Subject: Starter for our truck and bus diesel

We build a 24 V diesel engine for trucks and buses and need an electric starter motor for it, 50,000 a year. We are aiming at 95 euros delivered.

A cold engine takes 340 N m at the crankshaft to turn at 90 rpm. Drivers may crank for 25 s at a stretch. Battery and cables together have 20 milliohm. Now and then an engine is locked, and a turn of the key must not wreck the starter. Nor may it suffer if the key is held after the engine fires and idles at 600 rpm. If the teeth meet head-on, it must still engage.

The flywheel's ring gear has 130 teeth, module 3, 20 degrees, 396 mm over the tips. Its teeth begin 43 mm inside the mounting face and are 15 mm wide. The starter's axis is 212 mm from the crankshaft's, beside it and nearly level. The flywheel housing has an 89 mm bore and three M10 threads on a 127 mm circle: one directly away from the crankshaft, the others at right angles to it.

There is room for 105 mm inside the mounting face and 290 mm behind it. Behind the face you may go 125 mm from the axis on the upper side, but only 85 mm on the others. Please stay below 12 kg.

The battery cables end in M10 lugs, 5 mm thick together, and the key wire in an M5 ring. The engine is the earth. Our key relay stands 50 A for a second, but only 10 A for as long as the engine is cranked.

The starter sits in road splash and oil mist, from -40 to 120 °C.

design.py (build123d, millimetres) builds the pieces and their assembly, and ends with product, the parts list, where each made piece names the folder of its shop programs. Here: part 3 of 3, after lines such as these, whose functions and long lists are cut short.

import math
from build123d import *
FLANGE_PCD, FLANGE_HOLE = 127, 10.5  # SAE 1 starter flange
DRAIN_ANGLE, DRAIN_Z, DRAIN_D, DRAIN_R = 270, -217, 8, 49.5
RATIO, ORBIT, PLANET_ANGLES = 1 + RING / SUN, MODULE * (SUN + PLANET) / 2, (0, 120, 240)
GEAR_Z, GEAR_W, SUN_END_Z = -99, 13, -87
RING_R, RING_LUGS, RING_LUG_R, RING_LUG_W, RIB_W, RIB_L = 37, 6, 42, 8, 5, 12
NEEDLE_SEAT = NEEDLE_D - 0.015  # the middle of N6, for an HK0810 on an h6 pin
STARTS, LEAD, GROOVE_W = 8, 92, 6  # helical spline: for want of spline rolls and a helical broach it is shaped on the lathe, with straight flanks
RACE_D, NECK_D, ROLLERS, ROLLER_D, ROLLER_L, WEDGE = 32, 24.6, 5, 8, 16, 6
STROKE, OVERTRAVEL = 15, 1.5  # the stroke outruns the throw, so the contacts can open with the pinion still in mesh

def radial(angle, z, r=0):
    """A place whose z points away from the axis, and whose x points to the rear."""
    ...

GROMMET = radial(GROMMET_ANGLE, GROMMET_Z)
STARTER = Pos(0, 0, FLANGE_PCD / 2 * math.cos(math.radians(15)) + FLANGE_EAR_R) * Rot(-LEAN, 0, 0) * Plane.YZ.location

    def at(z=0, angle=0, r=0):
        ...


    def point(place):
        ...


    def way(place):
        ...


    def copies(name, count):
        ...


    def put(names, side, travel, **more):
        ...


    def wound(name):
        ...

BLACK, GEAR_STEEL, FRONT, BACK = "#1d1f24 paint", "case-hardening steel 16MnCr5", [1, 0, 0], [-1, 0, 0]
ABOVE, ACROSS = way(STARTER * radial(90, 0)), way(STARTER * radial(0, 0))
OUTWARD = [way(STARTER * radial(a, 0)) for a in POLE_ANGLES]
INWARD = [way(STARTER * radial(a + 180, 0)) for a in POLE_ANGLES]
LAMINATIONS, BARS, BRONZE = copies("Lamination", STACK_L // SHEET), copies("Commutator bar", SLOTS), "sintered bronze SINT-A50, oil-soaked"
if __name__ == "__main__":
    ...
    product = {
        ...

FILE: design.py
        "spec": {"volts": 24, "watts": 4000, "use": "vehicle", "celsius": [-40, 120], "size": [352, None, None], "grams": 10000, "mates": [["Drive housing-1", f"PCD {FLANGE_PCD}"]],
                 "loads": [{"joint": "output", "newton_metres": 80}],
                 "work": [{"drive": "motor", "by": "motor", "out": "output", "travel": 360 / RATIO, "newtons": 30000, "rated": 9400}]},
        "tolerances": {"Planet": {"features": [{"at": [0, 0, GEAR_W / 2], "d": NEEDLE_SEAT, "size": [-0.005, 0.006]}]}},  # 12 N6, ground

        "order": [
            {"group": "armature", "steps": [
                {"put": ["Armature shaft-1"]}, {"group": "stack", "steps": [{"put": LAMINATIONS[:1]}, *[put(name, BACK, 2) for name in LAMINATIONS[1:]]]},
                put("@stack", BACK, 140),  # it is pressed on as one, with the shaft's front shoulder on the anvil
                {"group": "commutator", "steps": [{"put": ["Commutator hub-1"]}, put(["Commutator liner-1", *BARS], BACK, 40)]},  # these stand in the mould, and the hub is pressed round them
                put("@commutator", BACK, 60), wound("Armature winding-1")]},  # hairpins are pushed in and twisted; then it is varnished, its track is turned, and it is balanced
            {"group": "field", "steps": [
                {"put": ["Yoke-1"]}, *[step for k in range(4) for step in (
                    {"group": f"pole {k + 1}", "steps": [{"put": [f"Pole shoe-{k + 1}"]}, put(f"Field coil-{k + 1}", OUTWARD[k], 20)]},
                    put(f"@pole {k + 1}", BACK, 90), put(f"Pole screw-{k + 1}", OUTWARD[k], 20))]]},
            {"group": "brush gear", "steps": [
                {"put": ["Brush plate-1"]}, *[step for k in range(4) for step in (  # each holder takes its spring while its mouth is free
                    {"group": f"holder {k + 1}", "steps": [{"put": [f"Brush holder-{k + 1}"]}, put(f"Brush spring-{k + 1}", INWARD[k], 25)]}, put(f"@holder {k + 1}", FRONT, 10))],
                put(copies("Rivet", 8), FRONT, 30), *[{"put": [f"Brush-{k + 1}"], "path": [[22 * v for v in INWARD[k]], [40, 0, 0]]} for k in range(4)]]},
            {"group": "rear end", "steps": [{"put": ["Rear cover-1"]}, put("Rear bush-1", FRONT, 60), put("Drain nipple-1", way(STARTER * radial(DRAIN_ANGLE, 0)), 12)]},
            {"group": "drive", "steps": [
                {"put": ["Driver-1"]}, {"group": "pinion", "steps": [{"put": ["Pinion-1"]}, put("Pinion bush-1", BACK, 20), put("Pinion bush-2", FRONT, 20)]},
                put(copies("Roller spring", ROLLERS), FRONT, 15), put(copies("Roller", ROLLERS), FRONT, 15), put("@pinion", FRONT, 20),
                put("Retainer-1", ACROSS, 35), put("Retainer-2", way(STARTER * radial(180, 0)), 35), put("Clutch cover-1", FRONT, 60),
                put("Meshing spring-1", BACK, 50), put("Shift collar-1", BACK, 20), put("Return washer-1", BACK, 10), put("Drive circlip-1", BACK, 10)]},
            {"group": "gear train", "steps": [
                {"put": ["Gear support-1"]}, put("Support bush-1", BACK, 40),
                {"group": "carrier", "steps": [{"put": ["Output shaft-1"]}, put("Pilot bush-1", BACK, 15), put(copies("Planet pin", 3), BACK, 15)]},
                put("@carrier", BACK, 190), put("Shaft shim-1", FRONT, 155), put("Shaft circlip-1", FRONT, 155), put(copies("Cushion", RING_LUGS), BACK, 20), put("Ring gear-1", BACK, 20),
                *[step for k in (1, 2, 3) for step in ({"group": f"planet {k}", "steps": [{"put": [f"Planet-{k}"]}, put(f"Needle bearing-{k}", BACK, 15)]}, put(f"@planet {k}", BACK, 20))],
                put("@drive", FRONT, 150, lead=LEAD, at=point(at())), put("Stop collar-1", FRONT, 35),
                put("Snap ring-1", FRONT, 30),  # the collar is slid back for the ring, then drawn over it and staked
                put("Lever-1", ABOVE, 35), put("Plunger-1", ABOVE, 20)]},
            {"group": "cap", "steps": [
                {"put": ["Solenoid cap-1"]}, put("Wire seal-1", BACK, 10), put(["Motor stud-1", "Battery stud-1", "Control screw-1"], FRONT, 60),  # bedded in sealant
                put(["Coil tag-1", "Battery washer-1", "Control tag-1"], BACK, 40), put(["Motor nut-1", "Battery stud nut-1", "Control nut-1"], BACK, 40),
                put(["Battery lock washer-1", "Control lock washer-1"], BACK, 40), put(["Battery nut-1", "Control nut-2"], BACK, 40), put("Cap seal-1", FRONT, 10)]},
            {"group": "switch", "steps": [
                {"put": ["Solenoid core-1"]}, put("Return spring-1", FRONT, 10), put("Switch rod-1", FRONT, 75), put("Contact spring-1", BACK, 25),
                {"group": "bridge", "steps": [{"put": ["Bridge-1"]}, put("Bridge bush-1", FRONT, 10)]},
                put("@bridge", BACK, 15), put("Insulating washer-1", BACK, 10), put("Rod clip-1", way(STARTER * radial(180, 0)), 12)]},
            {"group": "solenoid", "steps": [
                {"put": ["Guide sleeve-1"]}, {"group": "coil", "steps": [{"put": ["Bobbin-1"]}, wound("Pull-in winding-1"), wound("Hold winding-1")]},
                put("@coil", BACK, 50), put("@switch", BACK, 65), put("@cap", BACK, 20),  # the wires are drawn taut through the cap, and soldered to the tags outside
                put("Wave washer-1", FRONT, 35), put("Solenoid case-1", FRONT, 80)]},
            {"put": ["Drive housing-1"]}, put(["Nose bush-1"], FRONT, 30), put("Nose plug-1", FRONT, 10),
            put("@gear train", BACK, 170), put("Pivot pin-1", ACROSS, 40), put("Split pin-1", BACK, 15), put("Slot seal-1", BACK, 25),
            put("@solenoid", BACK, 60), put(copies("Solenoid screw, thread lock", 3), FRONT, 50),
            put("Cover plate-1", BACK, 10), put("@armature", BACK, 40), put("@field", BACK, 200), put("Grommet-1", way(STARTER * GROMMET), 30),
            put("Motor washer-1", BACK, 30), put("Cable lug-1", BACK, 30), put("Motor lock washer-1", BACK, 25), put("Motor nut-2", BACK, 25),
            {"put": ["Motor lead-1"], "in_place": "threaded"},  # its lug is crimped on beforehand
            put("@brush gear", BACK, 50), put("@rear end", BACK, 75), put(copies("Through bolt", 2), BACK, 210),
            put("Rear shim-1", BACK, 10), put("Rear circlip-1", BACK, 10), put("Dust cap-1", BACK, 10), put(copies("Plate screw, thread lock", 2), BACK, 25),
        ],
        "show": [
            {"move": {"plunger": STROKE}, "seconds": 1}, {"move": {"motor": 3168}, "seconds": 3, "steady": True},
            {"move": {"overrun": 720}, "seconds": 1, "steady": True}, {"move": {"plunger": 0}, "seconds": 1},
        ],
    }
